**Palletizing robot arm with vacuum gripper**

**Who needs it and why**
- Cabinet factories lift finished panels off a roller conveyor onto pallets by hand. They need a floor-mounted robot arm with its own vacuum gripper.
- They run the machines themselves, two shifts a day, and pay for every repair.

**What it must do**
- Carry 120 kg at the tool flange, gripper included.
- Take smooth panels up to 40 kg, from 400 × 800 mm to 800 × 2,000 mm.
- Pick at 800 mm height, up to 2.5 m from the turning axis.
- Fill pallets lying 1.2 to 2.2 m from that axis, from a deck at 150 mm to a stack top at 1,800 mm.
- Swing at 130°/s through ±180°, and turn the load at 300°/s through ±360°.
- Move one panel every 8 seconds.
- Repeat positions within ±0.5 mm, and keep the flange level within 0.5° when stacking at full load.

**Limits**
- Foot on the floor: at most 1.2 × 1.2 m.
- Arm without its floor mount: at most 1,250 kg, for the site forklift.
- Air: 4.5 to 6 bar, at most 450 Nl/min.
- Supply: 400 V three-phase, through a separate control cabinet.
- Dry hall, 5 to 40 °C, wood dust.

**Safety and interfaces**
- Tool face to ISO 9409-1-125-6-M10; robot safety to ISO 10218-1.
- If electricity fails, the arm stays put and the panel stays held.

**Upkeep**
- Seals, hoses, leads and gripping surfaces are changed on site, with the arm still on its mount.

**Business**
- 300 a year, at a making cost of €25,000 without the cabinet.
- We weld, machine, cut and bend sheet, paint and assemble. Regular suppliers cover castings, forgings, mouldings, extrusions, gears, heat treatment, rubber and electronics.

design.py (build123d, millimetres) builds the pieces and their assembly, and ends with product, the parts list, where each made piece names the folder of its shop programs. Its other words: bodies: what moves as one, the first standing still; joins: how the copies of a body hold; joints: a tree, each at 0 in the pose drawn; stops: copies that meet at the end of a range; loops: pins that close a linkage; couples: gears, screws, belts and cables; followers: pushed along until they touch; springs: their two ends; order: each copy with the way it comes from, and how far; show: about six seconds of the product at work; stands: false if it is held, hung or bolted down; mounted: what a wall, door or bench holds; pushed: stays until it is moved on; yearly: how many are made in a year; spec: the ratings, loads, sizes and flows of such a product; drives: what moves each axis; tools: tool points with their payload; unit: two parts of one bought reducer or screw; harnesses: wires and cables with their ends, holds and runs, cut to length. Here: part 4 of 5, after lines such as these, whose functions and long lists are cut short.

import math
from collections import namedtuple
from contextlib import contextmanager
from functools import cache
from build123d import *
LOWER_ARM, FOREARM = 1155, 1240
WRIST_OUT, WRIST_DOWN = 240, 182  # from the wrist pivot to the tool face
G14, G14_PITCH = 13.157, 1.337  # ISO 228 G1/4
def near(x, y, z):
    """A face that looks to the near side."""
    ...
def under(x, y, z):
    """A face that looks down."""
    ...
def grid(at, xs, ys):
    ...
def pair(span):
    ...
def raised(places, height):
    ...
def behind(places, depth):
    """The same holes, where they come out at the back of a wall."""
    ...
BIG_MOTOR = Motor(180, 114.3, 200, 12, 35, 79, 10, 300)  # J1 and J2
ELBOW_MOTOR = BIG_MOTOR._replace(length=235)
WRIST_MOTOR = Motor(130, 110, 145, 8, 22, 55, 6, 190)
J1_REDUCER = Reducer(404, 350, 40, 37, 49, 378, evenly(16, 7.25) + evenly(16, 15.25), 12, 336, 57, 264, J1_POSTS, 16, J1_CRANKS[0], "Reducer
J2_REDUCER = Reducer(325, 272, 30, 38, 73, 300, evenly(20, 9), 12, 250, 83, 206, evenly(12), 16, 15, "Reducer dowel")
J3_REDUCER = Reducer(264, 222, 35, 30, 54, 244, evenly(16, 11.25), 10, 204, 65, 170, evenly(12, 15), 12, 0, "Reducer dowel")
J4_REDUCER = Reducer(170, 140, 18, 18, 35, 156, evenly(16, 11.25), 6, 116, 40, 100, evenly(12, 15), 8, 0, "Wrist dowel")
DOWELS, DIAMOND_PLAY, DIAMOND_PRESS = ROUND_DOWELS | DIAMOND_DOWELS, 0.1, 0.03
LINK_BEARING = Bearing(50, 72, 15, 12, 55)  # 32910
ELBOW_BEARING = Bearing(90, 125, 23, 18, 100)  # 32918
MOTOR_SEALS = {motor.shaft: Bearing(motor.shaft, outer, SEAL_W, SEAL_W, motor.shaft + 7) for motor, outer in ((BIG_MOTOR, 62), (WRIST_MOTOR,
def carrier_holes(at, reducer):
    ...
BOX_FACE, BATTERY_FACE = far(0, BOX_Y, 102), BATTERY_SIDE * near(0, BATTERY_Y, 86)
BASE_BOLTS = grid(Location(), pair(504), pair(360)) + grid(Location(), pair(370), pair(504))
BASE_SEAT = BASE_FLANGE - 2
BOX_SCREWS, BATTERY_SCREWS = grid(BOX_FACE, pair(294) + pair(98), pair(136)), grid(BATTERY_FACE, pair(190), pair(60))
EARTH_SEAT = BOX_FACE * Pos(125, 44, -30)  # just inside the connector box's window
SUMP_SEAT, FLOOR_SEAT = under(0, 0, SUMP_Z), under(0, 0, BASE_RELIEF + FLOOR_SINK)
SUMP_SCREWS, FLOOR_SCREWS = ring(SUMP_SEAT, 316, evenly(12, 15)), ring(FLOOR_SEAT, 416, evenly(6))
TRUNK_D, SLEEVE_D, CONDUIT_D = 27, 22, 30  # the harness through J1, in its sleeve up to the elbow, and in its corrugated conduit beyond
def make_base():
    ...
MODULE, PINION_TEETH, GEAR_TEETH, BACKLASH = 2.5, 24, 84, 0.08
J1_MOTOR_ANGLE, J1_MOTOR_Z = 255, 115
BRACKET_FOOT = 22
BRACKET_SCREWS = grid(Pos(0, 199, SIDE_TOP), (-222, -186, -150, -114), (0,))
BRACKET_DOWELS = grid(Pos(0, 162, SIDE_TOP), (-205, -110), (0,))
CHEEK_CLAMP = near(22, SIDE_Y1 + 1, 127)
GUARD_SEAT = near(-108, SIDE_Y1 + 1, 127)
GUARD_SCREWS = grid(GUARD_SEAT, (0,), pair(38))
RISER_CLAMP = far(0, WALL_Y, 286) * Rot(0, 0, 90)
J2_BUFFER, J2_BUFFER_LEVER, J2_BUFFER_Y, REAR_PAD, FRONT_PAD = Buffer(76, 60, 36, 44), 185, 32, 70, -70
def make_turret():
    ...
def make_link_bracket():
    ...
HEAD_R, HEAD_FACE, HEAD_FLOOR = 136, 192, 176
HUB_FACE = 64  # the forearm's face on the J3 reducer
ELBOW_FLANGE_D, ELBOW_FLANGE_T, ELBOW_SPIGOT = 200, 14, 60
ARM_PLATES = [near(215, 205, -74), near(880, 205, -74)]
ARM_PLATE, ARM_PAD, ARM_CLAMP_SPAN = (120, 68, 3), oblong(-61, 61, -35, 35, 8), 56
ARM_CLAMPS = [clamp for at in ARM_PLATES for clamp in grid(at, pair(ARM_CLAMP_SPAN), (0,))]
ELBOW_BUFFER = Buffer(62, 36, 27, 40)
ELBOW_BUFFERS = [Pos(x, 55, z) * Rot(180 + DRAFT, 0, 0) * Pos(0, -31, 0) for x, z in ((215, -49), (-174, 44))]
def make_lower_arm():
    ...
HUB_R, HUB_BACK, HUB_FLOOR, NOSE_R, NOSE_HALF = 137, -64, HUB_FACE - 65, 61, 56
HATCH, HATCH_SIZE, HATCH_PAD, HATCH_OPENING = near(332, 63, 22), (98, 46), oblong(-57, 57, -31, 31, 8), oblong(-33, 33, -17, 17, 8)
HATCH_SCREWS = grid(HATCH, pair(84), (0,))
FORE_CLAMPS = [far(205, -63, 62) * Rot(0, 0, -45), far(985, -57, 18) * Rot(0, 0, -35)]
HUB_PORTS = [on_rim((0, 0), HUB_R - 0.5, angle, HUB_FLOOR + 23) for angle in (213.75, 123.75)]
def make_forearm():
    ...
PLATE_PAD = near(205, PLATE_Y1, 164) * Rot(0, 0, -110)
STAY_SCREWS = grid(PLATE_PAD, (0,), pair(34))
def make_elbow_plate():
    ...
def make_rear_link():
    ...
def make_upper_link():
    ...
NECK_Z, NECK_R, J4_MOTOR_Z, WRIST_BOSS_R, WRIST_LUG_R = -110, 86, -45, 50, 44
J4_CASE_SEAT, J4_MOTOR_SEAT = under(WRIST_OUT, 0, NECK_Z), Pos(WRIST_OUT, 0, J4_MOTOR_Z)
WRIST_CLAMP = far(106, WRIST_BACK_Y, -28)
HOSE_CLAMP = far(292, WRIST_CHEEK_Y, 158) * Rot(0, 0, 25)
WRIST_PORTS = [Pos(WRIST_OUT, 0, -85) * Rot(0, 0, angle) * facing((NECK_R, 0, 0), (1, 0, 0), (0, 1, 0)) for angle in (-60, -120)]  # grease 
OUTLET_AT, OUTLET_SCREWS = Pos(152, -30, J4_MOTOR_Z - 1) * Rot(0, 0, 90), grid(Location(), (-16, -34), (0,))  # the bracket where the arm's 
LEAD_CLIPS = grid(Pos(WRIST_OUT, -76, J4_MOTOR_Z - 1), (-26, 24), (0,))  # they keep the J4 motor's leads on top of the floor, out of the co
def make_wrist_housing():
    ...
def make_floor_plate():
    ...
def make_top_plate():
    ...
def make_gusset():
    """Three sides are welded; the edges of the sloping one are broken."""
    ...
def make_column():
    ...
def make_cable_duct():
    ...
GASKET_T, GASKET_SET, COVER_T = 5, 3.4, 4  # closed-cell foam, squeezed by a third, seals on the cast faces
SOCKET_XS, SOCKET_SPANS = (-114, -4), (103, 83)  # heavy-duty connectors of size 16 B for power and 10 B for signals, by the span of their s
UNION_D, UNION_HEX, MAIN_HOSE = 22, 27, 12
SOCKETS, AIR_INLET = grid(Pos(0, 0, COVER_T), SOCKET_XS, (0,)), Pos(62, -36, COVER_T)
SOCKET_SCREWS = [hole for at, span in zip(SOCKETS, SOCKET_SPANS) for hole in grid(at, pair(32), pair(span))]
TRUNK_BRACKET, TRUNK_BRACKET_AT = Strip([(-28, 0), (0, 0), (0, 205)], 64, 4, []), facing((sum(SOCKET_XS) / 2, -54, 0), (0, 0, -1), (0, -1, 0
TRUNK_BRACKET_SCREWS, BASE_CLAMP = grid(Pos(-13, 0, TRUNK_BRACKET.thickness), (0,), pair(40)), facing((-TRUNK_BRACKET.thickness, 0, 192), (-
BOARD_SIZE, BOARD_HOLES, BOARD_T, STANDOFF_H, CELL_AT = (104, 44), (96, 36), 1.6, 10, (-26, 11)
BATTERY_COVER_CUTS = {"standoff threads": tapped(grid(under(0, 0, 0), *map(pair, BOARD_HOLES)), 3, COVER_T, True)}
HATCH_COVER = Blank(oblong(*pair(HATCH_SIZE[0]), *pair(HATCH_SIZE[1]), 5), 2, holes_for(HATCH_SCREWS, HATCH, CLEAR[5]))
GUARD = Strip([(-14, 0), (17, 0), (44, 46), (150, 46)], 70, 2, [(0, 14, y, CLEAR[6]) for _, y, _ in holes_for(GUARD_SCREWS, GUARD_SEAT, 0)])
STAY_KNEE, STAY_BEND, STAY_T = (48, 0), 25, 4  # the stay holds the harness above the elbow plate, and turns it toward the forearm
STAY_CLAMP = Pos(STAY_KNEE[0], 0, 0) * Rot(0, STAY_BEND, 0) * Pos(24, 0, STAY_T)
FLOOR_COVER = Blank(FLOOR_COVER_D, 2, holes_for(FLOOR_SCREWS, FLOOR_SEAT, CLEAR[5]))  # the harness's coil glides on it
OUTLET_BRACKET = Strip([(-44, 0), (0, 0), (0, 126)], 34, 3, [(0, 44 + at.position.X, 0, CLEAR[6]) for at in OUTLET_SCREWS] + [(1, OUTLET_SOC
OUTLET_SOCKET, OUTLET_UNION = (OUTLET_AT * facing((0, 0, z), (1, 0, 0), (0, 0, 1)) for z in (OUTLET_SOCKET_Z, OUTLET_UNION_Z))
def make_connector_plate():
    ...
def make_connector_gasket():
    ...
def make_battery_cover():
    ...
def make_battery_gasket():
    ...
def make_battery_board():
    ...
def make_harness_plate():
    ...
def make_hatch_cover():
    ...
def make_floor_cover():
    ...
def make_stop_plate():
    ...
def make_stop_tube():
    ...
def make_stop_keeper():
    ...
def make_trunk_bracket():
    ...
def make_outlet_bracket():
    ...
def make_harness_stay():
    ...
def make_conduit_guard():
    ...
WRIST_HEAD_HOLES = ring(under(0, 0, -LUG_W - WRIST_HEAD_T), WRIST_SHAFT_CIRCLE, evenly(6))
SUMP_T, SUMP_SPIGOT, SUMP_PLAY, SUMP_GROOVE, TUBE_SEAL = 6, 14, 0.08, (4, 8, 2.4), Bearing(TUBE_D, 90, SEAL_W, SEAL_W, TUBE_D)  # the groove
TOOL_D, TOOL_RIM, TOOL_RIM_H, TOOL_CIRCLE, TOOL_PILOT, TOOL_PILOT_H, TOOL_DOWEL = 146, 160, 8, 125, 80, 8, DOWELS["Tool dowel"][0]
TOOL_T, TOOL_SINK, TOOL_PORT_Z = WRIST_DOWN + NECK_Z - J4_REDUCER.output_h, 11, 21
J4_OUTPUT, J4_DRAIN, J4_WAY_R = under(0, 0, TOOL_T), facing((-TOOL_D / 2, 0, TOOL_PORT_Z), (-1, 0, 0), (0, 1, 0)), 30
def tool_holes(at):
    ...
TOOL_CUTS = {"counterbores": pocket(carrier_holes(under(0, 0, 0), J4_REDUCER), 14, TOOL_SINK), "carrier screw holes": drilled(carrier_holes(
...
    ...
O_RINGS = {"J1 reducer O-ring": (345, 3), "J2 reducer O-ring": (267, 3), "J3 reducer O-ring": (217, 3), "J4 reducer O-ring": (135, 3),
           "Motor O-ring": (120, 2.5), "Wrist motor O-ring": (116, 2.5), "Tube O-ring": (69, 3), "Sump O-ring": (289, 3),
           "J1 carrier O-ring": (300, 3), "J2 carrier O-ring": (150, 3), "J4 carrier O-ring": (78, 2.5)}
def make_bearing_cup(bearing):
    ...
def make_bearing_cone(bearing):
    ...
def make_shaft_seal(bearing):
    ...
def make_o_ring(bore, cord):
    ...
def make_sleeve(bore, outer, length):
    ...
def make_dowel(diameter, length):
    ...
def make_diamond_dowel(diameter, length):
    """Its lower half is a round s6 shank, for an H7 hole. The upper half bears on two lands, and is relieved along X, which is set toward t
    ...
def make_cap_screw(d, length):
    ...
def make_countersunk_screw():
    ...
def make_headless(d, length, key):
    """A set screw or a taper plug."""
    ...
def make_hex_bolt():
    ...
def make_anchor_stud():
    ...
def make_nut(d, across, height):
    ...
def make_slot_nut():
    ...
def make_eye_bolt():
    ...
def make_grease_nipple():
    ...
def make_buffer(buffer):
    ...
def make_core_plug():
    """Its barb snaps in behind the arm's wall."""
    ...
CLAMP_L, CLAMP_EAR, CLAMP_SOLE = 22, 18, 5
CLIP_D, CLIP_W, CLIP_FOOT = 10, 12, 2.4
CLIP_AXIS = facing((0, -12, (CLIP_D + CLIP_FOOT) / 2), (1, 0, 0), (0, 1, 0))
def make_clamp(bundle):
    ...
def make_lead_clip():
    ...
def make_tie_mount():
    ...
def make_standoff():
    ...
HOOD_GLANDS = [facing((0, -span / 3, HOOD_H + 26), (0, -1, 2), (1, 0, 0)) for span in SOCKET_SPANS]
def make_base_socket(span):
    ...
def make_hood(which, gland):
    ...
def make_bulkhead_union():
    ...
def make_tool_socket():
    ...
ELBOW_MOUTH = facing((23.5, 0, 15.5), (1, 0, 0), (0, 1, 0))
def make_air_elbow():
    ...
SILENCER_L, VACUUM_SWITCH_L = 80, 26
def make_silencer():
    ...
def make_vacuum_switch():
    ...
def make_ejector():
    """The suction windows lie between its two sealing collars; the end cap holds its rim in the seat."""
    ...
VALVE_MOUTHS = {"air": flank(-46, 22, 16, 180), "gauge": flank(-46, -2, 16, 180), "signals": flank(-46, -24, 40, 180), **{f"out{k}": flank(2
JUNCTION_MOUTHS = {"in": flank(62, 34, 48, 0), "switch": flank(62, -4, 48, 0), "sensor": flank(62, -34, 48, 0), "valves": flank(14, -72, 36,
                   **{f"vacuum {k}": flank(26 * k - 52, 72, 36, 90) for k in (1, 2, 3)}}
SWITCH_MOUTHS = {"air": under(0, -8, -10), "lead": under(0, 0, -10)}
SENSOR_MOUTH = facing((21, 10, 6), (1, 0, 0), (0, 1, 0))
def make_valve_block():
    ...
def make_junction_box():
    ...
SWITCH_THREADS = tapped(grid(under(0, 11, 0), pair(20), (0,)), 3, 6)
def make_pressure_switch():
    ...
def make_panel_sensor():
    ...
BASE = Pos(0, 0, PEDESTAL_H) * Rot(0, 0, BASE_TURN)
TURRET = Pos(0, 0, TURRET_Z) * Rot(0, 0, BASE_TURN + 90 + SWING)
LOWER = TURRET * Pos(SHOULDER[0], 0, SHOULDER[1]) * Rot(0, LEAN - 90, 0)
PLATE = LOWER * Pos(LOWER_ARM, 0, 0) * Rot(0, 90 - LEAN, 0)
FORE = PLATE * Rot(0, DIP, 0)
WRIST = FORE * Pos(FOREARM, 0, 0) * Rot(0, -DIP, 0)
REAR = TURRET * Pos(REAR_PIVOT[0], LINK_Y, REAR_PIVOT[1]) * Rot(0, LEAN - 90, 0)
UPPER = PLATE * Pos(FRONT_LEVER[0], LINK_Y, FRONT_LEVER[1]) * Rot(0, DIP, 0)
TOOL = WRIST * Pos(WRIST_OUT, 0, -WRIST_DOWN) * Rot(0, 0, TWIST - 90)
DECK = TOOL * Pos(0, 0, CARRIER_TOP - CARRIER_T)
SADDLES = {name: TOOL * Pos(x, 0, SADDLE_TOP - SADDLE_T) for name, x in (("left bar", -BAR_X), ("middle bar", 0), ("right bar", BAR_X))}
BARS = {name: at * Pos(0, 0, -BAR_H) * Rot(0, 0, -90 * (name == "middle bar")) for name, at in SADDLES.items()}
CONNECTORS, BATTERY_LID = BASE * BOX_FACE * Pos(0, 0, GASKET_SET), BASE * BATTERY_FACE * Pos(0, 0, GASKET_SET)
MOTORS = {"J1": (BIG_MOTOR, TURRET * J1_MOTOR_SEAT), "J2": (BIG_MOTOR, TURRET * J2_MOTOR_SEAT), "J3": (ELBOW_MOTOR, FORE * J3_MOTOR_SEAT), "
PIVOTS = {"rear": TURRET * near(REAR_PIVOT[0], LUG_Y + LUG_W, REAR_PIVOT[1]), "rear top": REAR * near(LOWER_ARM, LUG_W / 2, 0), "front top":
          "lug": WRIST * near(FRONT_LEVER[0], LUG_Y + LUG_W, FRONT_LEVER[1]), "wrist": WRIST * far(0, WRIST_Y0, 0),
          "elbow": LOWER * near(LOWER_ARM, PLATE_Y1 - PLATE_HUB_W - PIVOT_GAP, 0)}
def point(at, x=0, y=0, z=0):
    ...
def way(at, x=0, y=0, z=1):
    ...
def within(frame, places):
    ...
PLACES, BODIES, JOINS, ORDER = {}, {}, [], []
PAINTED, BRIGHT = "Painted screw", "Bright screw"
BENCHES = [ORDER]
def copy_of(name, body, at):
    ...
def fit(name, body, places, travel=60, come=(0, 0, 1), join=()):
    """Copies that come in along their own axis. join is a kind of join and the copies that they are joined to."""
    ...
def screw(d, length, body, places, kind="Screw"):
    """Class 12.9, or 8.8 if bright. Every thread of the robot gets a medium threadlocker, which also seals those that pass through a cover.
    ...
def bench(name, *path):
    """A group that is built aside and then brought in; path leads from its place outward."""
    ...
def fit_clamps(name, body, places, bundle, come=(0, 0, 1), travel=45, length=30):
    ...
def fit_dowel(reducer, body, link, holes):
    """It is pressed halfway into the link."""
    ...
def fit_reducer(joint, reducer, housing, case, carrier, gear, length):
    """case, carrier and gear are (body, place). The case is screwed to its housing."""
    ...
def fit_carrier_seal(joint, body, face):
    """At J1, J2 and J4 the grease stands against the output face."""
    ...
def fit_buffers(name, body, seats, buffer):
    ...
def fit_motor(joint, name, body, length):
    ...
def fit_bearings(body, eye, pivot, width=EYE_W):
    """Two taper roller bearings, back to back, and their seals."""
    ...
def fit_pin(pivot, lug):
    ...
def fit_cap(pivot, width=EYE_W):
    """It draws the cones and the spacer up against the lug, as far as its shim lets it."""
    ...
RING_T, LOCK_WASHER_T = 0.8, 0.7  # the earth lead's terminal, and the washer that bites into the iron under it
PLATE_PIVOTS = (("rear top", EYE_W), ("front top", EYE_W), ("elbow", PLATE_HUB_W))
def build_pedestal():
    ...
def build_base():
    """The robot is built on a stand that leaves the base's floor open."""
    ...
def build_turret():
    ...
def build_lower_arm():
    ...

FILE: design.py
def build_forearm():
    with bench("forearm", way(FORE, 0, -200, 0)):
        arm = fit("Forearm", "forearm", [FORE])
        fit_bearings("forearm", arm, "wrist", 2 * NOSE_HALF)
        fit("Grease nipple", "forearm", [FORE * HUB_PORTS[1]])
        fit("Grease plug", "forearm", [FORE * HUB_PORTS[0]])
        fit_buffers("Elbow buffer", "forearm", within(FORE, ELBOW_BUFFERS), ELBOW_BUFFER)
        fit_reducer("J3", J3_REDUCER, arm, ("forearm", FORE * near(0, HUB_FACE, 0)), ("lower arm", LOWER * near(LOWER_ARM, HUB_FACE, 0)), ("J3 rotor", MOTORS["J3"][1]), 50)
    fit("Elbow shaft", "lower arm", [LOWER * near(LOWER_ARM, HEAD_FLOOR, 0)])
    screw(12, 80, "lower arm", carrier_holes(LOWER * near(LOWER_ARM, HEAD_FLOOR + ELBOW_FLANGE_T, 0), J3_REDUCER), PAINTED)
    fit_motor("J3", "Elbow motor", "forearm", 30)


def build_wrist():
    with bench("wrist", way(WRIST, 0, 250, 0)):
        housing = fit("Wrist housing", "wrist", [WRIST])
        fit_pin("lug", housing)
        fit("Wrist shaft", "wrist", [PIVOTS["wrist"]], 160, (0, 0, -1))
        screw(6, 20, "wrist", within(PIVOTS["wrist"], raised(WRIST_HEAD_HOLES, -5)), PAINTED)
        fit("Pivot spacer", "wrist", [PIVOTS["wrist"]], 120)
        fit("Grease nipple", "wrist", [WRIST * WRIST_PORTS[0]])
        fit("Grease plug", "wrist", [WRIST * WRIST_PORTS[1]])
        fit_reducer("J4", J4_REDUCER, housing, ("wrist", WRIST * J4_CASE_SEAT), ("flange", TOOL * under(0, 0, WRIST_DOWN + NECK_Z)), ("J4 rotor", MOTORS["J4"][1]), 30)
        fit_motor("J4", "Wrist motor", "wrist", 30)
        fit_carrier_seal("J4", "flange", TOOL * J4_OUTPUT)
        with bench("tool flange", [0, 0, -60]):
            fit_dowel(J4_REDUCER, "flange", fit("Tool flange", "flange", [TOOL]), within(TOOL, TOOL_CUTS["carrier dowel hole"].places))
            fit("Grease plug", "flange", [TOOL * J4_DRAIN])
        screw(8, 35, "flange", carrier_holes(TOOL * under(0, 0, TOOL_SINK), J4_REDUCER))
    fit_cap("wrist", 2 * NOSE_HALF)


def build_linkage():
    sideways = way(TURRET, 0, 150, 0)
    for name, at in zip(("Bracket dowel", "Bracket diamond dowel"), raised(BRACKET_DOWELS, -15)):
        fit(name, "turret", [TURRET * at], join=("press", "Turret-1"))
    with bench("link bracket", [0, 0, 100]):
        fit_pin("rear", fit("Link bracket", "turret", [TURRET]))
    screw(12, 40, "turret", within(TURRET, raised(BRACKET_SCREWS, BRACKET_FOOT - 2)), PAINTED)
    for name, at, eye, lug in (("Rear link", REAR, "rear", "rear top"), ("Upper link", UPPER, "lug", "front top")):
        with bench(name.lower(), sideways):
            link = fit(name, name.lower(), [at])
            fit_bearings(name.lower(), link, eye)
            fit_pin(lug, link)
        fit_cap(eye)
    with bench("elbow plate", sideways):
        plate = fit("Elbow plate", "elbow plate", [PLATE])
        for pivot, width in PLATE_PIVOTS:
            fit_bearings("elbow plate", plate, pivot, width)
    for pivot, width in PLATE_PIVOTS:
        fit_cap(pivot, width)


def build_bar(body, size, length, screws, rods, grubs):
    bar, saddle, spares = BARS[body], SADDLES[body], SPARE_SCREWS if size == "Short" else []
    with bench(body, [0, 0, -150]):
        profile = fit(f"{size} bar", body, [bar])
        fit("Slot nut", body, [Pos(point(saddle * at, z=-SADDLE_T - SLOT_LIP)) * Rot(bar.orientation) for at in screws + spares], length, (0, 1, 0))
        ends = within(bar, bar_ends(length))
        fit("Ejector", body, [ends[0] * Pos(0, EJECTOR_Z)], EJECTOR_L + 10, join=("press", profile))
        fit("Silencer", body, [ends[1] * Pos(0, EJECTOR_Z, -SILENCER_L)], SILENCER_L + 10, join=("press", profile))
        caps = raised(ends, END_GASKET_SET)
        for end, cap, name in zip(ends, caps, ("End cap", "Exhaust cap")):
            fit("End gasket", body, [end])
            last_cap = fit(name, body, [cap])
            fit("Bright screw M5x20", body, within(cap, raised(END_SCREWS, -5)), 30)
        fit("Exhaust grille", body, [caps[1] * END_PORTS[0]], 20, join=("glue", last_cap))
        fit("Port plug", body, within(caps[0], END_PORTS[1:]))
        fit("Vacuum switch", body, [caps[0] * VACUUM_PORT])
        fit("Air elbow", body, [caps[0] * END_PORTS[0] * Rot(0, 0, 90 if size == "Long" else 22)])
        sheet = fit(f"{size} restrictor", body, [bar * Pos(0, 0, -RESTRICTOR_T)], come=(0, 0, -1), join=("glue", profile))
        fit(f"{size} foam", body, [bar * Pos(0, 0, -RESTRICTOR_T - FOAM_T)], come=(0, 0, -1), join=("glue", sheet))
        with bench(f"{body}'s saddle", [0, 0, 60]):
            plate = fit(f"{size} saddle", body, [saddle])
            fit("Guide rod", body, within(saddle, raised(rods, SADDLE_T)), 110, (0, 0, -1), ("press", plate))
            fit("Set screw", body, within(saddle, raised(grubs, -1)))
        screw(8, 20, body, within(saddle, raised(screws, -SCREW_SINK)))
        fit("Bar spring", body, within(saddle, raised(rods, SADDLE_T)), 100)
        if size == "Short":
            screw(8, 10, body, within(saddle, raised(spares, -SADDLE_T)))
            fit("Sensor bracket", body, [saddle * SENSOR_AT])
            screw(5, 12, body, within(saddle * SENSOR_AT, raised(SWITCH_FOOT_SCREWS, SENSOR_BRACKET.thickness)))
            fit("Panel sensor", body, [SENSOR])
            screw(3, 16, body, grid(SENSOR * Pos(0, 0, 12), pair(SENSOR_HOLES), (0,)), BRIGHT)
    fit("Stop disc", body, within(saddle, raised(rods, SADDLE_T + ROD_TOP)), 30 if size == "Long" else 50)
    fit("Countersunk screw", body, within(saddle, raised(rods, SADDLE_T + ROD_TOP + DISC_T)), 20)


def build_gripper():
    with bench("carrier", [0, 0, -200]):
        carrier = fit("Carrier plate", "flange", [DECK])
        fit("Guide bush", "flange", within(DECK, RODS), come=(0, 0, -1), join=("press", carrier))
        block = fit("Adapter block", "flange", [TOOL * Pos(0, 0, CARRIER_TOP)])
        screw(10, 30, "flange", within(TOOL, raised(ADAPTER_SCREWS, CARRIER_TOP)))
        fit("Tool dowel", "flange", [TOOL * Pos(TOOL_CIRCLE / 2, 0, -10)], join=("press", block))
        fit("Junction box", "flange", [DECK * JUNCTION_AT])
        screw(5, 25, "flange", behind(within(DECK * JUNCTION_AT, JUNCTION_SCREWS), CARRIER_T))
        fit("Valve block", "flange", [DECK * VALVE_AT])
        for at in within(DECK * VALVE_AT, raised(VALVE_SCREWS, 6)):  # its screws come in from the side, under the outlets
            BENCHES[-1].append({"put": [copy_of("Bright screw M5x20", "flange", at)], "path": [way(at, 0, 0, 21), way(at, 50, 0, 0)]})
        fit("Switch bracket", "flange", [DECK * SWITCH_AT])
        screw(5, 10, "flange", within(DECK * SWITCH_AT, raised(SWITCH_FOOT_SCREWS, 2)))
        fit("Pressure switch", "flange", [SWITCH])
        screw(3, 6, "flange", within(SWITCH, raised(SWITCH_THREADS.places, 2)))
        fit("Tie mount", "flange", within(DECK, TIE_MOUNTS), join=("glue", carrier))
    screw(10, 30, "flange", tool_holes(TOOL * under(0, 0, CARRIER_TOP)))
    for body in ("left bar", "right bar"):
        build_bar(body, "Long", LONG_BAR, LONG_SCREWS, LONG_RODS, LONG_GRUBS)
    build_bar("middle bar", "Short", SHORT_BAR, SHORT_SCREWS, SHORT_RODS, SHORT_GRUBS)


def dress_arm():
    """The harness goes in at the connector box, while all its clamps are still off. Through the open floor it is led up the tube, and its coil is dressed."""
    fit("Outlet bracket", "wrist", [WRIST * OUTLET_AT])
    screw(6, 12, "wrist", within(WRIST * OUTLET_AT, raised(OUTLET_SCREWS, OUTLET_BRACKET.thickness)))
    for name, nut, at in (("Tool socket", "Socket nut", WRIST * OUTLET_SOCKET), ("Bulkhead union", "Union nut", WRIST * OUTLET_UNION)):
        fit(name, "wrist", [at], 30)
        fit(nut, "wrist", behind([at], OUTLET_BRACKET.thickness), 30)
    fit("Connector gasket", "base", [BASE * BOX_FACE])
    fit("Earth lock washer", "base", [BASE * EARTH_SEAT], 40)
    fit("Earth screw M6x12", "base", [BASE * EARTH_SEAT * Pos(0, 0, LOCK_WASHER_T + RING_T)], 50)
    fit_clamps("Trunk clamp", "turret", [TURRET * RISER_CLAMP], TRUNK_D, (0, 1, 0), 350)  # from behind, along the middle wall
    fit_clamps("Sleeve clamp", "turret", [TURRET * CHEEK_CLAMP], SLEEVE_D)
    fit("Harness plate", "lower arm", within(LOWER, ARM_PLATES))
    fit_clamps("Sleeve clamp", "lower arm", within(LOWER, raised(ARM_CLAMPS, ARM_PLATE[2])), SLEEVE_D)
    fit("Harness stay", "elbow plate", [PLATE * PLATE_PAD])
    screw(6, 16, "elbow plate", within(PLATE, raised(STAY_SCREWS, STAY_T)))
    fit_clamps("Sleeve clamp", "elbow plate", [PLATE * PLATE_PAD * STAY_CLAMP], SLEEVE_D, length=25)
    fit_clamps("Sleeve clamp", "forearm", [FORE * FORE_CLAMPS[0]], SLEEVE_D)
    fit_clamps("Conduit clamp", "forearm", [FORE * FORE_CLAMPS[1]], CONDUIT_D)
    fit_clamps("Conduit clamp", "wrist", [WRIST * WRIST_CLAMP], CONDUIT_D)
    fit("Lead clip", "wrist", within(WRIST, LEAD_CLIPS), 30)
    screw(5, 10, "wrist", within(WRIST, raised(LEAD_CLIPS, CLIP_FOOT)))


def close_covers():
    with bench("connector plate", way(CONNECTORS, z=200)):
        fit("Connector plate", "base", [CONNECTORS])
        for name, at in zip(("Power", "Signal"), SOCKETS):
            fit(f"{name} socket", "base", [CONNECTORS * at])
        screw(4, 8, "base", within(CONNECTORS, raised(SOCKET_SCREWS, 4)))
        fit("Bulkhead union", "base", [CONNECTORS * AIR_INLET])
        fit("Union nut", "base", behind([CONNECTORS * AIR_INLET], COVER_T))
        fit("Trunk bracket", "base", [CONNECTORS * TRUNK_BRACKET_AT])
        screw(6, 8, "base", within(CONNECTORS * TRUNK_BRACKET_AT, TRUNK_BRACKET_SCREWS))
        fit_clamps("Trunk clamp", "base", [CONNECTORS * TRUNK_BRACKET_AT * BASE_CLAMP], TRUNK_D, length=25)
    screw(6, 20, "base", within(BASE, raised(BOX_SCREWS, GASKET_SET + COVER_T)))
    fit("Battery gasket", "base", [BASE * BATTERY_FACE])
    with bench("battery cover", way(BATTERY_LID, z=60)):
        fit("Battery cover", "base", [BATTERY_LID])
        feet = within(BATTERY_LID, BATTERY_COVER_CUTS["standoff threads"].places)
        fit("Standoff", "base", feet)
        fit("Battery board", "base", [BATTERY_LID * under(0, 0, -STANDOFF_H)])
        screw(3, 6, "base", raised(feet, STANDOFF_H + BOARD_T))
    screw(6, 20, "base", within(BASE, raised(BATTERY_SCREWS, GASKET_SET + COVER_T)))
    fit("Floor cover", "base", [BASE * FLOOR_SEAT])
    screw(5, 12, "base", within(BASE, raised(FLOOR_SCREWS, FLOOR_COVER.thickness)))
    fit("Conduit guard", "turret", [TURRET * GUARD_SEAT])
    screw(6, 12, "turret", within(TURRET, raised(GUARD_SCREWS, GUARD.thickness)), BRIGHT)
    fit("Hatch cover", "forearm", [FORE * HATCH])
    screw(5, 10, "forearm", within(FORE, raised(HATCH_SCREWS, HATCH_COVER.thickness)))


def install():
    """The finished robot is lifted onto its pedestal, and gets its gripper and its floor cables."""
    build_pedestal()
    with bench("robot", [0, 0, 100]):
        for stage in (build_base, build_turret, build_lower_arm, build_forearm, build_wrist, build_linkage, dress_arm, close_covers):
            stage()
    for at in raised(BASE_BOLTS, BASE_SEAT):  # they come in from the side, under the turret
        ORDER.append({"put": [copy_of("Screw M20x60", "base", BASE * at)], "path": [[0, 0, 140], way(BASE, math.copysign(500, at.position.X), 0, 0)]})
    build_gripper()
    fit_clamps("Conduit clamp", "wrist", [WRIST * HOSE_CLAMP], CONDUIT_D, (1, 0, 0))
    fit_clamps("Conduit clamp", "flange", [DECK * TOOL_CLAMP], CONDUIT_D)
    for name, at in zip(("Power", "Signal"), SOCKETS):
        fit(f"{name} hood", "base", [CONNECTORS * at], join=("snap", f"{name} socket-1"))


GEAR = TURRET * Rot(0, 0, J1_MOTOR_ANGLE - 180 / GEAR_TEETH)
SWITCH, SENSOR = DECK * SWITCH_AT * SWITCH_SEAT, SADDLES["middle bar"] * SENSOR_AT * SENSOR_SEAT
install()


def copies(name, piece):
    return [at * piece for at in PLACES[name]]


if __name__ == "__main__":
    assembly = Compound(children=[
        *copies("Floor plate", make_floor_plate()),  # Floor plate
        *copies("Column", make_column()),  # Column
        *copies("Top plate", make_top_plate()),  # Top plate
        *copies("Gusset", make_gusset()),  # Gusset
        *copies("Jacking bolt", make_hex_bolt()),  # Jacking bolt
        *copies("Anchor stud", make_anchor_stud()),  # Anchor stud
        *copies("Anchor washer", make_sleeve(21, 37, 3)),  # Anchor washer
        *copies("Anchor nut", make_nut(20, 30, 18)),  # Anchor nut
        *copies("Cable duct", make_cable_duct()),  # Cable duct
        *copies("Base dowel", make_dowel(*DOWELS["Base dowel"])),  # Base dowel
        *copies("Base diamond dowel", make_diamond_dowel(*DOWELS["Base diamond dowel"])),  # Base diamond dowel
        *copies("Base", make_base()),  # Base
        *copies("Eye bolt", make_eye_bolt()),  # Eye bolt
        *copies("Grease plug", make_headless(10, 8, 5)),  # Grease plug
        *copies("Trunk clamp", make_clamp(TRUNK_D)),  # Trunk clamp
        *copies("Sleeve clamp", make_clamp(SLEEVE_D)),  # Sleeve clamp
        *copies("Earth lock washer", make_sleeve(6.4, 11, LOCK_WASHER_T)),  # Earth lock washer
        *copies("J1 reducer case", make_reducer_case(J1_REDUCER)),  # J1 reducer case
        *copies("J1 reducer carrier", make_j1_carrier()),  # J1 reducer carrier
        *copies("J1 reducer input", make_j1_input()),  # J1 reducer input
        *copies("J1 reducer O-ring", make_o_ring(*O_RINGS["J1 reducer O-ring"])),  # J1 reducer O-ring
        *copies("Tube O-ring", make_o_ring(*O_RINGS["Tube O-ring"])),  # Tube O-ring
        *copies("J1 carrier O-ring", make_o_ring(*O_RINGS["J1 carrier O-ring"])),  # J1 carrier O-ring
        *copies("Gear dowel", make_diamond_dowel(*DOWELS["Gear dowel"])),  # Gear dowel
        *copies("Centre gear", make_centre_gear()),  # Centre gear
        *copies("Turret", make_turret()),  # Turret
        *copies("Cable tube", make_cable_tube()),  # Cable tube
        *copies("Reducer dowel", make_diamond_dowel(*DOWELS["Reducer dowel"])),  # Reducer dowel
        *copies("Sump cover", make_sump_cover()),  # Sump cover
        *copies("Tube seal", make_shaft_seal(TUBE_SEAL)),  # Tube seal
        *copies("Sump O-ring", make_o_ring(*O_RINGS["Sump O-ring"])),  # Sump O-ring
        *copies("Floor cover", make_floor_cover()),  # Floor cover
        *copies("Stop tube", make_stop_tube()),  # Stop tube
        *copies("Stop plate", make_stop_plate()),  # Stop plate
        *copies("Stop keeper", make_stop_keeper()),  # Stop keeper
        *copies("Grease nipple", make_grease_nipple()),  # Grease nipple
        *copies("Main motor stator", make_motor_stator(BIG_MOTOR)),  # Main motor stator
        *copies("Main motor brake", make_motor_brake(BIG_MOTOR)),  # Main motor brake
        *copies("Main motor encoder", make_motor_encoder(BIG_MOTOR)),  # Main motor encoder
        *copies("Main motor rotor", make_motor_rotor(BIG_MOTOR)),  # Main motor rotor

        *copies("Motor seal", make_shaft_seal(MOTOR_SEALS[BIG_MOTOR.shaft])),  # Motor seal
        *copies("Motor O-ring", make_o_ring(*O_RINGS["Motor O-ring"])),  # Motor O-ring
        *copies("Pinion", make_pinion()),  # Pinion
        *copies("Pinion washer", make_pinion_washer()),  # Pinion washer
        *copies("Rear buffer", make_buffer(J2_BUFFER)),  # Rear buffer
        *copies("Front buffer", make_buffer(J2_BUFFER)),  # Front buffer
        *copies("Lower arm", make_lower_arm()),  # Lower arm
        *copies("Core plug", make_core_plug()),  # Core plug
        *copies("J2 reducer case", make_reducer_case(J2_REDUCER)),  # J2 reducer case
        *copies("J2 reducer carrier", make_j2_carrier()),  # J2 reducer carrier
        *copies("J2 reducer input", make_reducer_input(BIG_MOTOR)),  # J2 reducer input
        *copies("J2 reducer O-ring", make_o_ring(*O_RINGS["J2 reducer O-ring"])),  # J2 reducer O-ring
        *copies("J2 carrier O-ring", make_o_ring(*O_RINGS["J2 carrier O-ring"])),  # J2 carrier O-ring
        *copies("Balancer cylinder", make_balancer_cylinder()),  # Balancer cylinder
        *copies("Balancer rod", make_balancer_rod()),  # Balancer rod
        *copies("Balancer bush", make_sleeve(40, 44, 50)),  # Balancer bush
        *copies("Crank pin", make_balancer_pin()),  # Crank pin
        *copies("Anchor pin", make_balancer_pin()),  # Anchor pin
        *copies("Forearm", make_forearm()),  # Forearm
        *copies("Link bearing cup", make_bearing_cup(LINK_BEARING)),  # Link bearing cup
        *copies("Link bearing cone", make_bearing_cone(LINK_BEARING)),  # Link bearing cone
        *copies("Link seal", make_shaft_seal(LINK_BEARING)),  # Link seal
        *copies("Elbow buffer", make_buffer(ELBOW_BUFFER)),  # Elbow buffer
        *copies("J3 reducer case", make_reducer_case(J3_REDUCER)),  # J3 reducer case
        *copies("J3 reducer carrier", make_reducer_carrier(J3_REDUCER, input_room(ELBOW_MOTOR, under(0, 0, HUB_FLOOR - HUB_FACE)))),  # J3 reducer carrier
        *copies("J3 reducer input", make_reducer_input(ELBOW_MOTOR)),  # J3 reducer input
        *copies("J3 reducer O-ring", make_o_ring(*O_RINGS["J3 reducer O-ring"])),  # J3 reducer O-ring
        *copies("Elbow shaft", make_elbow_shaft()),  # Elbow shaft
        *copies("Elbow motor stator", make_motor_stator(ELBOW_MOTOR)),  # Elbow motor stator
        *copies("Elbow motor brake", make_motor_brake(ELBOW_MOTOR)),  # Elbow motor brake
        *copies("Elbow motor encoder", make_motor_encoder(ELBOW_MOTOR)),  # Elbow motor encoder
        *copies("Elbow motor rotor", make_motor_rotor(ELBOW_MOTOR)),  # Elbow motor rotor
        *copies("Wrist housing", make_wrist_housing()),  # Wrist housing
        *copies("Link pin", make_link_pin()),  # Link pin
        *copies("Pivot spacer", make_pivot_spacer()),  # Pivot spacer
        *copies("Wrist shaft", make_wrist_shaft()),  # Wrist shaft
        *copies("J4 reducer case", make_reducer_case(J4_REDUCER)),  # J4 reducer case
        *copies("J4 reducer carrier", make_j4_carrier()),  # J4 reducer carrier
        *copies("J4 reducer input", make_reducer_input(WRIST_MOTOR)),  # J4 reducer input
        *copies("J4 reducer O-ring", make_o_ring(*O_RINGS["J4 reducer O-ring"])),  # J4 reducer O-ring
        *copies("J4 carrier O-ring", make_o_ring(*O_RINGS["J4 carrier O-ring"])),  # J4 carrier O-ring
        *copies("Wrist dowel", make_diamond_dowel(*DOWELS["Wrist dowel"])),  # Wrist dowel
        *copies("Wrist motor stator", make_motor_stator(WRIST_MOTOR)),  # Wrist motor stator
        *copies("Wrist motor brake", make_motor_brake(WRIST_MOTOR)),  # Wrist motor brake
        *copies("Wrist motor encoder", make_motor_encoder(WRIST_MOTOR)),  # Wrist motor encoder
        *copies("Wrist motor rotor", make_motor_rotor(WRIST_MOTOR)),  # Wrist motor rotor
        *copies("Wrist motor seal", make_shaft_seal(MOTOR_SEALS[WRIST_MOTOR.shaft])),  # Wrist motor seal
        *copies("Wrist motor O-ring", make_o_ring(*O_RINGS["Wrist motor O-ring"])),  # Wrist motor O-ring
        *copies("Tool flange", make_tool_flange()),  # Tool flange
        *copies("Pivot shim", make_pivot_shim()),  # Pivot shim
        *copies("Pivot cap", make_pivot_cap()),  # Pivot cap
        *copies("Bracket dowel", make_dowel(*DOWELS["Bracket dowel"])),  # Bracket dowel
        *copies("Bracket diamond dowel", make_diamond_dowel(*DOWELS["Bracket diamond dowel"])),  # Bracket diamond dowel
        *copies("Link bracket", make_link_bracket()),  # Link bracket
        *copies("Rear link", make_rear_link()),  # Rear link
        *copies("Upper link", make_upper_link()),  # Upper link
        *copies("Elbow plate", make_elbow_plate()),  # Elbow plate
        *copies("Elbow bearing cup", make_bearing_cup(ELBOW_BEARING)),  # Elbow bearing cup
        *copies("Elbow bearing cone", make_bearing_cone(ELBOW_BEARING)),  # Elbow bearing cone
        *copies("Elbow seal", make_shaft_seal(ELBOW_BEARING)),  # Elbow seal
        *copies("Elbow shim", make_elbow_shim()),  # Elbow shim
        *copies("Elbow cap", make_elbow_cap()),  # Elbow cap
        *copies("Carrier plate", make_carrier_plate()),  # Carrier plate
        *copies("Guide bush", make_guide_bush()),  # Guide bush
        *copies("Adapter block", make_adapter_block()),  # Adapter block
        *copies("Tool dowel", make_diamond_dowel(*DOWELS["Tool dowel"])),  # Tool dowel
        *copies("Junction box", make_junction_box()),  # Junction box
        *copies("Valve block", make_valve_block()),  # Valve block
        *copies("Switch bracket", make_switch_bracket()),  # Switch bracket
        *copies("Pressure switch", make_pressure_switch()),  # Pressure switch
        *copies("Conduit clamp", make_clamp(CONDUIT_D)),  # Conduit clamp
        *copies("Lead clip", make_lead_clip()),  # Lead clip
        *copies("Tie mount", make_tie_mount()),  # Tie mount
        *copies("Long bar", make_long_bar()),  # Long bar
        *copies("Slot nut", make_slot_nut()),  # Slot nut
        *copies("Ejector", make_ejector()),  # Ejector
        *copies("End gasket", make_end_gasket()),  # End gasket
        *copies("End cap", make_end_cap()),  # End cap
        *copies("Exhaust cap", make_exhaust_cap()),  # Exhaust cap
        *copies("Exhaust grille", make_exhaust_grille()),  # Exhaust grille
        *copies("Vacuum switch", make_vacuum_switch()),  # Vacuum switch
        *copies("Port plug", make_headless(G14, 7, 6)),  # Port plug
        *copies("Air elbow", make_air_elbow()),  # Air elbow
        *copies("Silencer", make_silencer()),  # Silencer
        *copies("Long restrictor", make_long_restrictor()),  # Long restrictor
        *copies("Long foam", make_long_foam()),  # Long foam
        *copies("Long saddle", make_long_saddle()),  # Long saddle
        *copies("Guide rod", make_guide_rod()),  # Guide rod
        *copies("Set screw", make_headless(5, 8, 2.5)),  # Set screw
        *copies("Bar spring", make_bar_spring()),  # Bar spring
        *copies("Stop disc", make_stop_disc()),  # Stop disc
        *copies("Countersunk screw", make_countersunk_screw()),  # Countersunk screw
        *copies("Short bar", make_short_bar()),  # Short bar
        *copies("Short restrictor", make_short_restrictor()),  # Short restrictor
        *copies("Short foam", make_short_foam()),  # Short foam
        *copies("Short saddle", make_short_saddle()),  # Short saddle
        *copies("Sensor bracket", make_sensor_bracket()),  # Sensor bracket
        *copies("Panel sensor", make_panel_sensor()),  # Panel sensor
        *copies("Harness plate", make_harness_plate()),  # Harness plate
        *copies("Harness stay", make_harness_stay()),  # Harness stay
        *copies("Outlet bracket", make_outlet_bracket()),  # Outlet bracket
        *copies("Tool socket", make_tool_socket()),  # Tool socket
        *copies("Socket nut", make_nut(16, 19, 3)),  # Socket nut
        *copies("Trunk bracket", make_trunk_bracket()),  # Trunk bracket
        *copies("Connector gasket", make_connector_gasket()),  # Connector gasket
        *copies("Connector plate", make_connector_plate()),  # Connector plate
        *copies("Power socket", make_base_socket(SOCKET_SPANS[0])),  # Power socket
        *copies("Signal socket", make_base_socket(SOCKET_SPANS[1])),  # Signal socket
        *copies("Bulkhead union", make_bulkhead_union()),  # Bulkhead union
        *copies("Union nut", make_nut(UNION_D, UNION_HEX, 5)),  # Union nut
        *copies("Battery gasket", make_battery_gasket()),  # Battery gasket
        *copies("Battery cover", make_battery_cover()),  # Battery cover
        *copies("Standoff", make_standoff()),  # Standoff
        *copies("Battery board", make_battery_board()),  # Battery board
        *copies("Conduit guard", make_conduit_guard()),  # Conduit guard
        *copies("Hatch cover", make_hatch_cover()),  # Hatch cover
        *copies("Power hood", make_hood(0, 34)),  # Power hood
        *copies("Signal hood", make_hood(1, 28)),  # Signal hood
        *copies("Screw M20x60", make_cap_screw(20, 60)),  # Screw M20x60
        *copies("Bright screw M6x30", make_cap_screw(6, 30)),  # Bright screw M6x30
        *copies("Earth screw M6x12", make_cap_screw(6, 12)),  # Earth screw M6x12
        *copies("Screw M12x60", make_cap_screw(12, 60)),  # Screw M12x60
        *copies("Screw M8x35", make_cap_screw(8, 35)),  # Screw M8x35
        *copies("Screw M16x100", make_cap_screw(16, 100)),  # Screw M16x100
        *copies("Screw M8x20", make_cap_screw(8, 20)),  # Screw M8x20
        *copies("Screw M12x35", make_cap_screw(12, 35)),  # Screw M12x35
        *copies("Screw M16x80", make_cap_screw(16, 80)),  # Screw M16x80
        *copies("Screw M6x16", make_cap_screw(6, 16)),  # Screw M6x16
        *copies("Painted screw M10x50", make_cap_screw(10, 50)),  # Painted screw M10x50
        *copies("Painted screw M12x80", make_cap_screw(12, 80)),  # Painted screw M12x80
        *copies("Screw M12x30", make_cap_screw(12, 30)),  # Screw M12x30
        *copies("Painted screw M6x20", make_cap_screw(6, 20)),  # Painted screw M6x20
        *copies("Painted screw M6x30", make_cap_screw(6, 30)),  # Painted screw M6x30
        *copies("Screw M8x30", make_cap_screw(8, 30)),  # Screw M8x30
        *copies("Screw M10x30", make_cap_screw(10, 30)),  # Screw M10x30
        *copies("Painted screw M12x40", make_cap_screw(12, 40)),  # Painted screw M12x40
        *copies("Painted screw M8x20", make_cap_screw(8, 20)),  # Painted screw M8x20
        *copies("Screw M5x25", make_cap_screw(5, 25)),  # Screw M5x25
        *copies("Screw M5x10", make_cap_screw(5, 10)),  # Screw M5x10
        *copies("Screw M3x6", make_cap_screw(3, 6)),  # Screw M3x6
        *copies("Screw M8x10", make_cap_screw(8, 10)),  # Screw M8x10
        *copies("Screw M6x8", make_cap_screw(6, 8)),  # Screw M6x8
        *copies("Bright screw M6x25", make_cap_screw(6, 25)),  # Bright screw M6x25
        *copies("Bright screw M5x20", make_cap_screw(5, 20)),  # Bright screw M5x20
        *copies("Screw M5x12", make_cap_screw(5, 12)),  # Screw M5x12
        *copies("Bright screw M3x16", make_cap_screw(3, 16)),  # Bright screw M3x16
        *copies("Screw M4x8", make_cap_screw(4, 8)),  # Screw M4x8
        *copies("Screw M6x20", make_cap_screw(6, 20)),  # Screw M6x20
        *copies("Screw M6x12", make_cap_screw(6, 12)),  # Screw M6x12
        *copies("Bright screw M6x12", make_cap_screw(6, 12)),  # Bright screw M6x12
        *copies("Painted screw M6x16", make_cap_screw(6, 16)),  # Painted screw M6x16
    ])


# ---------------------------------------------------------------- wiring
# Supply, all from the controller's cabinet (3 x 400 V, 10 kVA), through the two floor cables:
#   motor phases, 400 V, from four servo drives: 21 A (J1, J2), 17 A (J3), 6 A (J4), and 52, 41 and 15 A for a second or two; power socket to each motor's power plug.
#     At 1.67 N m per A the back EMF is 300 V at 3000 rpm
#   brakes, 24 V 1.2 A each, from the safety board's brake outputs; on the same plugs
#   encoders, 5 V 0.15 A each and an RS-485 pair, from their drives; signal socket to each encoder plug. The cell in the base keeps their count at 3.6 V.
#     From the cabinet on, each encoder has a screened cable of its own, in which supply, data and backup are each a twisted pair
#   gripper, 24 V fused at 1 A, three valve outputs, inputs for pressure switch, panel sensor and three vacuum switches; signal socket to the wrist's outlet, tool lead to junction box
#   air, 4.5 to 6 bar and 360 Nl/min, from the hall or, when that falls below 4.4 bar, from the bottle beside the cabinet; 12 x 8 hose loses 0.3 bar; bulkhead union to the wrist's outlet, tool lead to valve block, and on to the three ejectors
#   earth: a core to each motor, whose bare flange bonds that link; a lead from the power socket's frame to the base
#   screens: those of the floor cables end in the hoods' EMC glands; those of the arm's signal cables on the signal socket's frame and the plugs' shells
# In the arm, power goes by fine-stranded single cores, which lie loose through J1 and bear its twist.
# Emergency stop, fence gate and the safety-rated limits of J2 and J3 act in the cabinet, on two channels: they take the torque off the drives and let the brakes fall.
POWER_CORES = (("U", 1, "brown"), ("V", 2, "black"), ("W", 6, "grey"), ("PE", 3, "green-yellow"))  # the third place of a servo plug is its leading earth contact
BRAKE_CORES = (("BRAKE_P", 4, "red"), ("BRAKE_N", 5, "blue"))
ENCODER_CORES = (("+5V", "red"), ("GND", "black"), ("DATA_P", "blue"), ("DATA_N", "violet"), ("BAT", "orange"), ("GND", "white"))
TOOL_CORES = {"+24V": "brown", "0V": "blue", "VALVE1": "white", "VALVE2": "green", "VALVE3": "pink", "PRESSURE": "yellow", "PANEL": "black", "VACUUM1": "grey", "VACUUM2": "red", "VACUUM3": "violet"}
M12_COLOURS = {1: "brown", 2: "white", 3: "blue", 4: "black", 5: "grey"}  # IEC 60947-5-2: 1 is +24 V, 3 is 0 V, 4 the signal and 2 a second one
MOTOR_AMPS = {"J1": 21, "J2": 21, "J3": 17, "J4": 6}
BACKUP_AMPS = 0.0001
MOTOR_COPIES = {"J1": "Main motor {}-1", "J2": "Main motor {}-2", "J3": "Elbow motor {}-1", "J4": "Wrist motor {}-1"}
AIR_HOSE = {"kind": "PU hose, white", "d": 8}
AIR_MAIN = {**AIR_HOSE, "d": MAIN_HOSE}


def end(copy, by, at, **more):
    return {"on": copy, "by": by, "at": point(at), "out": way(at), **more}


def clamped(name, number, bundle):
    at = PLACES[name][number - 1]
    return {"by": f"{name}-{number}", "at": point(at, z=CLAMP_SOLE + bundle / 2), "along": way(at, 1, 0, 0), "after": f"{name}-{number}"}


def clipped(number):
    at = PLACES["Lead clip"][number - 1] * CLIP_AXIS
    return {"by": f"Lead clip-{number}", "at": point(at), "along": way(at), "after": f"Lead clip-{number}"}


def tied(number, y=0):
    at = PLACES["Tie mount"][number - 1]
    return {"tie": f"Tie mount-{number}", "at": point(at, 0, y, 10), "along": way(at, 1, 0, 0)}


def breakout(at, ahead):
    return {"at": [round(a + ahead * b, 2) for a, b in zip(at["at"], at["along"])], "along": at["along"]}


def led(frame, *points):
    return [point(frame, *p) for p in points]


def covered(cover, *via):
    return {"via": list(via), "cover": cover}


def socket_cores(plug):
    """Net, pin at the base, pin at the plug, colour and current."""
    if plug == "tool":
        return [[net, str(25 + k), str(k + 1), colour, 0.4 if k < 2 else 0.1] for k, (net, colour) in enumerate(TOOL_CORES.items())]
    joint, kind = plug.split()
    n = int(joint[1])
    named = lambda net: net if net in ("PE", "GND", "+5V") else f"{net}{n}"
    if kind == "encoder":
        amps = 0.15, 0.15, 0.02, 0.02, BACKUP_AMPS, BACKUP_AMPS
        return [[named(net), str(6 * n - 5 + k), str(k + 1), colour, amps[k]] for k, (net, colour) in enumerate(ENCODER_CORES)]
    return ([[named(net), str(4 * n - 3 + k), str(pin), colour, MOTOR_AMPS[joint] * (net != "PE")] for k, (net, pin, colour) in enumerate(POWER_CORES)]
            + [[named(net), str(2 * n + 15 + k), str(pin), colour, 1.2] for k, (net, pin, colour) in enumerate(BRAKE_CORES)])


def arm_harness():
    sockets = [CONNECTORS * at * under(0, 0, -10) for at in SOCKETS]
    ends = {"power": end("Connector plate-1", "heavy-duty 24", sockets[0], drawn="Power socket-1", amps=40, mm2=6),
            "signal": end("Connector plate-1", "heavy-duty 42", sockets[1], drawn="Signal socket-1", amps=10),
            "air in": end("Bulkhead union-2", "fitting", CONNECTORS * AIR_INLET * under(0, 0, -20)),
            "earth": {"on": "Earth screw M6x12-1", "by": "ring M6", "at": point(BASE * EARTH_SEAT, z=LOCK_WASHER_T), "out": way(BASE, -1, 0, 0), "row": way(BASE * EARTH_SEAT), "after": "Earth screw M6x12-1"},
            "battery": {"board": "Battery board-1", "ref": "J1"},
            "tool": end("Tool socket-1", "M12 12", WRIST * OUTLET_SOCKET * under(0, 0, -14)),
            "air out": end("Bulkhead union-1", "fitting", WRIST * OUTLET_UNION * under(0, 0, -20))}
    cables = [{"kind": "10x0.14 screened robot cable, grey", "from": "signal", "to": "tool", "cores": socket_cores("tool")}, {**AIR_MAIN, "from": "air in", "to": "air out"}]
    wires = [[net, f"battery.{2 * n - 1 + k}", f"signal.{6 * n - 1 + k}", f"AWG24 {colour}", BACKUP_AMPS]
             for n in range(1, 5) for k, (net, colour) in enumerate(((f"BAT{n}", "orange"), ("GND", "white")))]
    wires.append(["PE", "power.4", "earth.1", "4 mm2 PTFE flex green-yellow"])
    for joint, (motor, at) in MOTORS.items():
        power, encoder = within(at, motor_sockets(motor))
        small = motor == WRIST_MOTOR
        ends[f"{joint} power"] = end(MOTOR_COPIES[joint].format("stator"), "M17 6" if small else "M23 6", power, **({"exit": [0, 0, -1]} if small else {}))
        ends[f"{joint} encoder"] = end(MOTOR_COPIES[joint].format("encoder"), "M17 8", encoder, **({"exit": way(at, 0, -0.5, -0.866)} if small else {}))
        wires += [[net, f"power.{first}", f"{joint} power.{second}", f"{1 if small or 'BRAKE' in net else 4} mm2 PTFE flex 600 V {colour}", amps]
                  for net, first, second, colour, amps in socket_cores(f"{joint} power")]
        cables.append({"kind": "3x2x0.25 twisted pair screened robot cable", "d": 6.1, "from": "signal", "to": f"{joint} encoder", "cores": socket_cores(f"{joint} encoder")})
    along_arm = ("cheek", "arm 1", "arm 2", "arm 3", "arm 4", "plate", "hub")
    holds = {"riser": clamped("Trunk clamp", 1, TRUNK_D), "base": clamped("Trunk clamp", 2, TRUNK_D), **{name: clamped("Sleeve clamp", k, SLEEVE_D) for k, name in enumerate(along_arm, 1)},
             "nose": clamped("Conduit clamp", 1, CONDUIT_D), "wrist": clamped("Conduit clamp", 2, CONDUIT_D), "clip 1": clipped(1), "clip 2": clipped(2)}
    holds |= {"sockets": breakout(holds["base"], -24), "elbow": breakout(holds["hub"], 28), "J4": breakout(holds["wrist"], 26), "J4 plugs": breakout(holds["clip 2"], 20),
              "motors": {"at": point(TURRET, -200, -110, 345), "along": way(TURRET, -0.2, -0.94, -0.28)}}
    runs = [covered("sleeve", "power", 185, "sockets"), covered("sleeve", "signal", 185, "sockets"), ["air in", 215, "sockets", 24, "base"],
            ["power", 400, *led(BASE, (-105, -440, 130), (-40, -385, 152), (30, -440, 150)), "earth"],
            covered("sleeve", "battery", 800, *led(BASE, (222, -32, 60), (175, -110, 42), (100, -190, 44), (70, -300, 44), (40, -400, 46), (-30, -410, 60)), "sockets"),
            covered("braid", "base", 1380, *led(BASE, (-40, -220, 58), (30, -135, 42), (115, -50, 30), (110, 70, 28), (0, 135, 28), (-110, 85, 28), (-115, 5, 32), (-40, -8, 58), (0, 0, 135)),
                    *led(TURRET, (0, 0, 0), (0, 2, 95)), "riser"),
            covered("sleeve", "riser", 340, *led(TURRET, (-30, 18, 365), (-125, -10, 395)), "motors"),
            covered("sleeve", "motors", 180, *led(TURRET, (-195, -200, 318)), "J1 power"), ["motors", 175, *led(TURRET, (-190, -175, 365)), "J1 encoder"],
            covered("sleeve", "motors", 555, *led(TURRET, (-190, -240, 285), (-60, -345, 250)), "J2 power"), ["motors", 615, *led(TURRET, (-200, -255, 300), (-40, -415, 280)), "J2 encoder"],
            covered("white sleeve", "riser", 720, *led(TURRET, (-35, 14, 352), (-110, -4, 345), (-172, -24, 265), (-180, -20, 175), (-140, 35, 138), (-110, 110, 129), (-55, 200, 127)), "cheek"),
            covered("white sleeve", "cheek", 690, *led(TURRET, (120, 240, 105), (220, 246, 78), (335, 252, 130), (378, 250, 270), (375, 234, 400)), "arm 1", 56, "arm 2", 610, "arm 3", 56, "arm 4"),
            covered("white sleeve", "arm 4", 700, *led(PLATE, (30, 270, -160), (155, 314, -60), (218, 322, 60), (205, 320, 165)), "plate"),
            covered("white sleeve", "plate", 790, *led(PLATE, (158, 250, 290), (110, 130, 312), (115, -20, 245), (165, -80, 90)), "hub", 28, "elbow"),
            covered("sleeve", "elbow", 405, *led(FORE, (262, -95, -40), (240, -112, -135), (165, -126, -170), (110, -130, -125)), "J3 power"),
            ["elbow", 400, *led(FORE, (250, -118, -30), (205, -172, -125), (110, -212, -135)), "J3 encoder"],
            covered("white conduit 22", "elbow", 810, *led(FORE, (300, -80, 14), (400, -52, 25), (500, -8, 30), (730, -8, 28), (830, -50, 32), (920, -76, 42)), "nose"),
            covered("white conduit 22", "nose", 395, *led(WRIST, (-150, -88, 55), (-50, -102, -22)), "wrist", 26, "J4"),
            covered("sleeve", "J4", 88, "clip 1", 50, "clip 2", 20, "J4 plugs"),
            covered("sleeve", "J4 plugs", 240, *led(WRIST, (335, -84, -54), (372, -52, -76), (378, -14, -48)), "J4 power"),
            ["J4 plugs", 240, *led(WRIST, (330, -86, -36), (358, -70, 0), (348, -45, 55)), "J4 encoder"],
            ["J4", 250, *led(WRIST, (195, -120, -22), (205, -160, 8), (165, -150, 26)), "tool"], ["J4", 280, *led(WRIST, (195, -122, -15), (205, -155, 35), (165, -130, 62)), "air out"]]
    return {"name": "Arm", "after": "Connector gasket-1", "ends": ends, "holds": holds, "runs": runs, "wires": wires, "cables": cables}


def tool_lead():
    """The stretch that J4 winds to and fro is plugged in at both ends, and is renewed by itself."""
    ends = {"socket": end("Tool socket-1", "M12 12", WRIST * OUTLET_SOCKET * Pos(0, 0, 14), exit=[0, 0, 1]), "box": end("Junction box-1", "M12 12", DECK * JUNCTION_AT * JUNCTION_MOUTHS["in"]),
            "union": end("Bulkhead union-1", "fitting", WRIST * OUTLET_UNION * Pos(0, 0, 18)), "valves": end("Valve block-1", "fitting", DECK * VALVE_AT * VALVE_MOUTHS["air"])}
    holds = {"hose": clamped("Conduit clamp", 3, CONDUIT_D), "gripper": clamped("Conduit clamp", 4, CONDUIT_D), **{f"tie {k}": tied(k, 3) for k in (2, 3, 4)}}
    holds |= {"outlet": breakout(holds["hose"], -24), "deck": breakout(holds["gripper"], 30)}
    runs = [["socket", 200, *led(WRIST, (160, 30, 90), (205, 50, 122)), "outlet"], ["union", 195, *led(WRIST, (160, 35, 85), (205, 50, 118)), "outlet", 24, "hose"],
            covered("grey conduit 22", "hose", 1230, *led(WRIST, (440, 60, 210), (570, 105, 120), (605, 150, 0), (560, 140, -98), (465, 55, -128), (320, -80, -150)), "gripper"),
            ["gripper", 30, "deck", 66, "valves"],
            ["deck", 148, *led(DECK, (272, 6, 38), (256, -44, 34)), "tie 4", 86, "tie 3", 295, *led(DECK, (60, -103, 30), (-60, -103, 30)), "tie 2",
             250, *led(DECK, (-190, -50, 35), (-210, 35, 58)), "box"]]
    cores = [[net, pin, pin, colour, amps] for net, _, pin, colour, amps in socket_cores("tool")]
    cables = [{"kind": "10x0.25 robot cable, grey", "from": "socket", "to": "box", "cores": cores}, {**AIR_MAIN, "from": "union", "to": "valves"}]
    return {"name": "Tool lead", "after": f"Countersunk screw-{len(RODS)}", "ends": ends, "holds": holds, "runs": runs, "cables": cables}


def m12_lead(nets):
    """nets: the net on each pin."""
    return {"kind": f"{len(nets)}x0.25 cable, grey", "cores": [[net, str(pin), str(pin), M12_COLOURS[pin], 0.1] for pin, net in nets.items()]}


def sensor_lead(signal):
    return m12_lead({1: "+24V", 3: "0V", 4: signal})


def gripper_harness():
    box, valves = DECK * JUNCTION_AT, DECK * VALVE_AT
    ends = {"box valves": end("Junction box-1", "M12 5", box * JUNCTION_MOUTHS["valves"]), "valves": end("Valve block-1", "M12 5", valves * VALVE_MOUTHS["signals"]),
            "box switch": end("Junction box-1", "M12 4", box * JUNCTION_MOUTHS["switch"], keyed="marker sleeve"), "switch": end("Pressure switch-1", "lead", SWITCH * SWITCH_MOUTHS["lead"]),
            "box sensor": end("Junction box-1", "M12 4", box * JUNCTION_MOUTHS["sensor"], keyed="marker sleeve"), "sensor": end("Panel sensor-1", "lead", SENSOR * SENSOR_MOUTH)}
    holds = {f"tie {k}": tied(k, -6) for k in range(1, 5)}
    runs = [["valves", 150, *led(DECK, (252, -32, 58), (268, -66, 48), (266, -94, 30)), "tie 4", 86, "tie 3", 291, *led(DECK, (60, -107, 20), (-60, -107, 20)), "tie 2", 101, "tie 1"],
            ["tie 1", 185, *led(DECK, (-295, -110, 28), (-338, -128, 42), (-358, -102, 51)), "box valves"],
            ["switch", 225, *led(DECK, (112, -18, 55), (140, -25, 72), (188, -55, 55), (187, -90, 32)), "tie 3"],
            ["sensor", 312, *led(DECK, (105, -88, -80), (193, -122, -35), (200, -112, 18)), "tie 3"],
            ["tie 2", 215, *led(DECK, (-205, -62, 38), (-228, 12, 60)), "box switch"], ["tie 2", 195, *led(DECK, (-215, -66, 40), (-238, -12, 60)), "box sensor"]]
    leads = {"valves": m12_lead({4: "VALVE1", 2: "VALVE2", 5: "VALVE3", 3: "0V"}), "switch": sensor_lead("PRESSURE"), "sensor": sensor_lead("PANEL")}
    return {"name": "Gripper", "ends": ends, "holds": holds, "runs": runs, "cables": [{**lead, "from": f"box {name}", "to": name} for name, lead in leads.items()]}


def single(name, first, second, via, cable, holds=None):
    return {"name": name, "ends": {"a": first, "b": second}, "holds": holds or {}, "runs": [["a", *via, "b"]], "cables": [{**cable, "from": "a", "to": "b"}]}


def air_lines():
    valve = lambda mouth: end("Valve block-1", "fitting", DECK * VALVE_AT * VALVE_MOUTHS[mouth])
    elbow = lambda k: end(f"Air elbow-{k}", "fitting", PLACES["Air elbow"][k - 1] * ELBOW_MOUTH)
    return [single("Left bar air", valve("out0"), elbow(1), [290, *led(DECK, (338, 125, 38), (285, 112, -12)), "t1", 344, "t2", 288, *led(DECK, (-275, 125, -12), (-303, 210, -22))], AIR_HOSE,
                   {"t1": tied(6), "t2": tied(5)}),
            single("Middle bar air", valve("out1"), elbow(3), [490, *led(DECK, (360, 150, 35), (260, 170, -35), (160, 95, -58))], AIR_HOSE),
            single("Right bar air", valve("out2"), elbow(2), [325, *led(DECK, (392, 150, 56), (335, 226, 12))], AIR_HOSE),
            single("Gauge line", valve("gauge"), end("Pressure switch-1", "fitting", SWITCH * SWITCH_MOUTHS["air"]), [105, "t", 178, *led(DECK, (182, 12, 22), (148, 31, 21), (114, 16, 28))],
                   {**AIR_HOSE, "d": 4}, {"t": tied(7)})]


def vacuum_leads():
    def lead(k, via, holds=None):
        box = end("Junction box-1", "M12 4", DECK * JUNCTION_AT * JUNCTION_MOUTHS[f"vacuum {k}"], keyed="marker sleeve")
        return single(f"Vacuum lead {k}", box, end(f"Vacuum switch-{k}", "lead", PLACES["Vacuum switch"][k - 1] * Pos(0, 0, VACUUM_SWITCH_L)), via, sensor_lead(f"VACUUM{k}"), holds)

    return [lead(1, [295, *led(DECK, (-392, 230, 30), (-372, 295, -50))]),
            lead(2, [230, *led(DECK, (-345, 195, 45), (-285, 120, 28)), "t1", 380, *led(DECK, (-60, 108, 22), (60, 108, 22)), "t2", 380, *led(DECK, (235, 140, 15), (250, 285, -45))],
                 {"t1": tied(8, 3), "t2": tied(9, 3)}),
            lead(3, [195, *led(DECK, (-325, 180, 45), (-285, 110, 28)), "t1", 380, *led(DECK, (-60, 103, 22), (60, 103, 22)), "t2", 245, *led(DECK, (205, 115, -10), (205, 70, -85))],
                 {"t1": tied(8, -3), "t2": tied(9, -3)})]


def floor_lines():
    cabinet = lambda x, d: {"by": "open", "at": [x, 480, d / 2 + 1], "out": [0, -1, 0]}
    hood = lambda name, k, pins, **rating: end(f"{name} socket-1", f"heavy-duty {pins}", CONNECTORS * SOCKETS[k] * HOOD_GLANDS[k], drawn=f"{name} hood-1", **rating)
    straight = lambda plugs: [[net, pin, pin, colour, amps] for plug in plugs for net, pin, _, colour, amps in socket_cores(plug) if amps != BACKUP_AMPS]
    # Inside the power cable's screen, each brake pair has one of its own.
    power = [[net, pin, pin, colour + " 1 mm2" * (int(pin) > 12), amps] for net, pin, _, colour, amps in straight(f"{joint} power" for joint in MOTORS)]
    signals = [{"kind": "2x2x0.25 twisted pair screened cable", "cores": straight([f"{joint} encoder"])} for joint in MOTORS] + [{"kind": "10x0.25 screened cable", "cores": straight(["tool"])}]
    return [single("Power cable", hood("Power", 0, 24, amps=40, mm2=6), cabinet(700, 27), [1290, [745, -114, 665], [805, -112, 530], [770, -90, 360], [720, -10, 170], [700, 180, 35]],
                   {"kind": "24x6 screened cable", "d": 27, "cores": power}),
            {"name": "Signal cable", "ends": {"a": hood("Signal", 1, 42, amps=10), "b": cabinet(750, 16)}, "holds": {}, "cables": [{**cable, "from": "a", "to": "b"} for cable in signals],
             "runs": [covered("braid", "a", 1180, [735, -4, 675], [790, -2, 540], [775, 15, 360], [755, 75, 170], [750, 240, 30], "b")]},
            single("Air supply", end("Bulkhead union-2", "fitting", CONNECTORS * AIR_INLET * Pos(0, 0, 18)), cabinet(850, MAIN_HOSE),
                   [1380, [650, 60, 710], [730, 45, 560], [830, -70, 410], [880, -110, 250], [875, -20, 80], [855, 200, 14]], AIR_MAIN)]


HARNESSES = [arm_harness(), tool_lead(), gripper_harness(), *air_lines(), *vacuum_leads(), *floor_lines()]


# ---------------------------------------------------------------- the product
IRON, STEEL, SHEET, C45, ALLOY = "ductile iron", "mild steel S235", "steel DC01", "steel C45", "alloy steel 42CrMo4"
ALUMINIUM, PROFILE, STAINLESS = "aluminium 6061-T6", "aluminium 6063-T6", "stainless steel 304"
CASE_STEEL, BRONZE = "case-hardening steel 16MnCr5", "phosphor bronze"
WHITE, BLACK, BLACKENED = "white paint", "black paint", "blackened steel"
